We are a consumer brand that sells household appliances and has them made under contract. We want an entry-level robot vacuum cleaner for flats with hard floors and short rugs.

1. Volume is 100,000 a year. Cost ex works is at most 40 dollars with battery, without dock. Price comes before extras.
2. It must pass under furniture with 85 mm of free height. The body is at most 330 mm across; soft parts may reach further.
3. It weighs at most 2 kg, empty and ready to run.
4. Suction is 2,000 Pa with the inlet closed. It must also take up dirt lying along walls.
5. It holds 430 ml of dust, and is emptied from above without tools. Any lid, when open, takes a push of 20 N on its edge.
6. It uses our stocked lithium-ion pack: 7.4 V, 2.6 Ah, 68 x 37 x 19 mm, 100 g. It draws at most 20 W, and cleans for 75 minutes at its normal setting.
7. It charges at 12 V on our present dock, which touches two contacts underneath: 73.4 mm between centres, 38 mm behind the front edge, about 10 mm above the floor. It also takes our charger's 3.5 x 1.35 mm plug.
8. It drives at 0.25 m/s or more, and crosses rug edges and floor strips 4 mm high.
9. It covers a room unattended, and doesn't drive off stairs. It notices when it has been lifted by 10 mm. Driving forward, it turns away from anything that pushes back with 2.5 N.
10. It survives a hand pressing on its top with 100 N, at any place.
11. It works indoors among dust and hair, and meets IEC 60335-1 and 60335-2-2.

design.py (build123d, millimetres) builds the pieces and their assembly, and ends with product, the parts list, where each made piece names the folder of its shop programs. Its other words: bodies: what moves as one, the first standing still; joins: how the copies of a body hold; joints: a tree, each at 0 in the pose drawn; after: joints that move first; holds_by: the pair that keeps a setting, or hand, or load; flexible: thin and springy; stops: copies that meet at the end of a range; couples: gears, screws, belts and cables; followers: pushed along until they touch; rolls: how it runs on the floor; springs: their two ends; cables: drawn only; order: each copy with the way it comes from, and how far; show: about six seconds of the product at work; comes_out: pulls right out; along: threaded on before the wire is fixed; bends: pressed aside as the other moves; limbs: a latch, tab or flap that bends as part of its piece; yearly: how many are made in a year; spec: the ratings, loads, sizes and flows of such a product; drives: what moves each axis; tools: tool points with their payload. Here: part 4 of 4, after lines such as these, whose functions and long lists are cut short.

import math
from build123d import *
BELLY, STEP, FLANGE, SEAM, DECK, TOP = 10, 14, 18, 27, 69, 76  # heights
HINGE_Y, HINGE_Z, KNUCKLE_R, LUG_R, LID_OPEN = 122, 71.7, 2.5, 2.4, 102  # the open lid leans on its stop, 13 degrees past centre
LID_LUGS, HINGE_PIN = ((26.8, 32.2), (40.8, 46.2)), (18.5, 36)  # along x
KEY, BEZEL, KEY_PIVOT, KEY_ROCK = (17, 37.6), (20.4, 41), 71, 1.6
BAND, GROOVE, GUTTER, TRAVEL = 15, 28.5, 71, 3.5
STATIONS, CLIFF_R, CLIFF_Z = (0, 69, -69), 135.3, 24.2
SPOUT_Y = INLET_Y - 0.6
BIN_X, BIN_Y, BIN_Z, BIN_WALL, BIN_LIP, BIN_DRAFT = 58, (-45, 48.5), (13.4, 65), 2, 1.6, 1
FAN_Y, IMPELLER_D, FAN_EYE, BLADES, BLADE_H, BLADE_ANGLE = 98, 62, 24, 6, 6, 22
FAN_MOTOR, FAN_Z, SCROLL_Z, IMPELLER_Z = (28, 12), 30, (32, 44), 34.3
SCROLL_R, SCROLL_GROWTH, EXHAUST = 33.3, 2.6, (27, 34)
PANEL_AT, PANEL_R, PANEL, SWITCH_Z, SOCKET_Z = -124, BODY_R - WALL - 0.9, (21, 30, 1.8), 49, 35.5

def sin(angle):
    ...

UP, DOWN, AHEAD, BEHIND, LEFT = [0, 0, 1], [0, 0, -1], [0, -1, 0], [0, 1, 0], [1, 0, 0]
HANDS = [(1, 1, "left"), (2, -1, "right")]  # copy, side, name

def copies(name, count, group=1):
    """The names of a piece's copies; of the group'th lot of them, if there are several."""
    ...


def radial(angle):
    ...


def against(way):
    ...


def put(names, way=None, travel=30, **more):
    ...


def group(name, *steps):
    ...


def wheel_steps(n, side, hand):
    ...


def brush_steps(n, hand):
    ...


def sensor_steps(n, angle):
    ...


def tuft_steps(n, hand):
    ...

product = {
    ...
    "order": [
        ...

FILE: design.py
        put(copies("Cliff lens", 6), UP), put(copies("Sensor board", 3), UP), put(copies("Sensor screw", 3), UP),
        group("caster", put("Caster fork-1"), group("roller", put("Caster roller-1"), put("Caster pin-1", LEFT)), put("@roller", DOWN), put("Caster stem-1", UP), put("Caster clip-1", UP)),
        put("@caster", DOWN, 45),
        *[step for n, side, hand in HANDS for step in wheel_steps(n, side, hand) + brush_steps(n, hand)],
        group("fan", put("Fan scroll-1"), put(["Fan motor-1", "Fan motor shaft-1"], DOWN), put(copies("Motor screw", 2, 3), UP),
              group("impeller", put("Impeller-1"), put("Impeller shroud-1", UP)),
              put("@impeller", UP),  # the rotor is then run on its own motor and balanced to G6.3 (ISO 21940-11), by cuts at most 0.5 deep near the shroud's rim
              put("Fan cover-1", UP), put(copies("Fan cover screw", 3), UP), put("Fan gasket-1", AHEAD)),
        put("@fan", UP, 70), put(copies("Fan screw", 3), UP, 50),
        *[step for n, angle in enumerate(STATIONS, 1) for step in sensor_steps(n, angle)], put("Rear receiver-1", UP),
        group("switch panel", put("Switch panel-1"), put(["Main switch-1", "Main switch rocker-1"], radial(PANEL_AT)), put("Charging socket-1", radial(PANEL_AT)), put("Socket nut-1", against(radial(PANEL_AT)))),
        put("@switch panel", UP, 50), put("Battery-1", UP, 70),
        group("carrier", put("Board carrier-1"), put("Battery pad-1", DOWN), group("main board", put("Main board-1"), put(copies("Light barrier", 2), UP)), put("@main board", UP), put(copies("Board screw", 4), UP),
              put(copies("Bumper paddle", 2), UP), put(copies("Paddle washer", 2), UP), put(copies("Paddle screw", 2), UP), put(copies("Paddle spring", 2), UP)),
        put("@carrier", UP, 60), put(copies("Carrier screw", 4), UP, 60),
        group("top", put("Upper housing-1"), put("Front panel-1", UP), put(copies("Panel screw", 3), DOWN, 70), put("Key bezel-1", DOWN, 70), put("Key-1", DOWN, 70),
              group("key board", put("Key board-1"), *(put([f"Key switch-{n}", f"Key switch button-{n}"], UP) for n in (1, 2))), put("@key board", DOWN, 70), put(copies("Key board screw", 2), DOWN, 70),
              put(copies("Lid magnet", 2), UP), put("Rear window-1", path=[[0, -6, 0], [0, 0, -50]]),
              group("bin", put("Dust bin-1"), put("Dust flap-1", UP, 40), group("filter", put("Filter frame-1"), put("Filter-1", BEHIND), put("Filter gasket-1", BEHIND)), put("@filter", [0, round(sin(BIN_DRAFT), 4), 1], 60),
                    group("bin cover", put("Bin cover-1"), put("Bin gasket-1", DOWN)), put("@bin cover", UP)),
              put("@bin", UP, 70),
              group("lid", put("Lid-1"), put(copies("Lid magnet", 2, 2), DOWN)), put("@lid", UP),
              *(put(f"Hinge pin-{n}", path=[[-side * (HINGE_PIN[0] + HINGE_PIN[1] / 2), 0, 0], [0, 0, -70]]) for n, side, _ in HANDS)),
        put("@top", UP, 70), put(copies("Housing screw", 6), DOWN, 70),
        group("bumper", put("Bumper-1"), put("Front window-1", BEHIND), put("Left window-1", against(LEFT)), put("Right window-1", LEFT)),
        put("@bumper", AHEAD, 160), put("Bumper retainer-1", DOWN, 40), put(copies("Retainer screw", 6), DOWN, 40),
        *[step for n, _, hand in HANDS for step in tuft_steps(n, hand)],
    ],
    "show": [
        {"move": {"key": KEY_ROCK}, "seconds": 0.3},
        {"move": {"key": 0}, "light": True, "seconds": 0.2},
        {"move": {"roll": 350, "left brush": 1080, "right brush": 1080, "fan": 7200}, "seconds": 2, "steady": True},
        {"move": {"bumper": TRAVEL, "left brush": 1200, "right brush": 1200, "fan": 8280}, "seconds": 0.3, "steady": True},
        {"move": {"roll": 200, "bumper": 0, "caster": 180, "left brush": 1800, "right brush": 1800, "fan": 12240}, "seconds": 1.2, "steady": True},
        {"move": {"lid": LID_OPEN}, "seconds": 1},
        {"move": {"bin": 70}, "seconds": 1},
    ],
    "spec": {"size": [None, None, TOP], "grams": 1700, "volts": 7.4, "watts": 20, "run_hours": 1.25,
             "flows": [{"of": "air", "bar": 0.02, "in": [0, SPOUT_Y, BELLY + 1], "out": [EXHAUST[0] + 7, FAN_Y + EXHAUST[1] - 2, sum(SCROLL_Z) / 2], "open": {"flap": 60}}]},
}
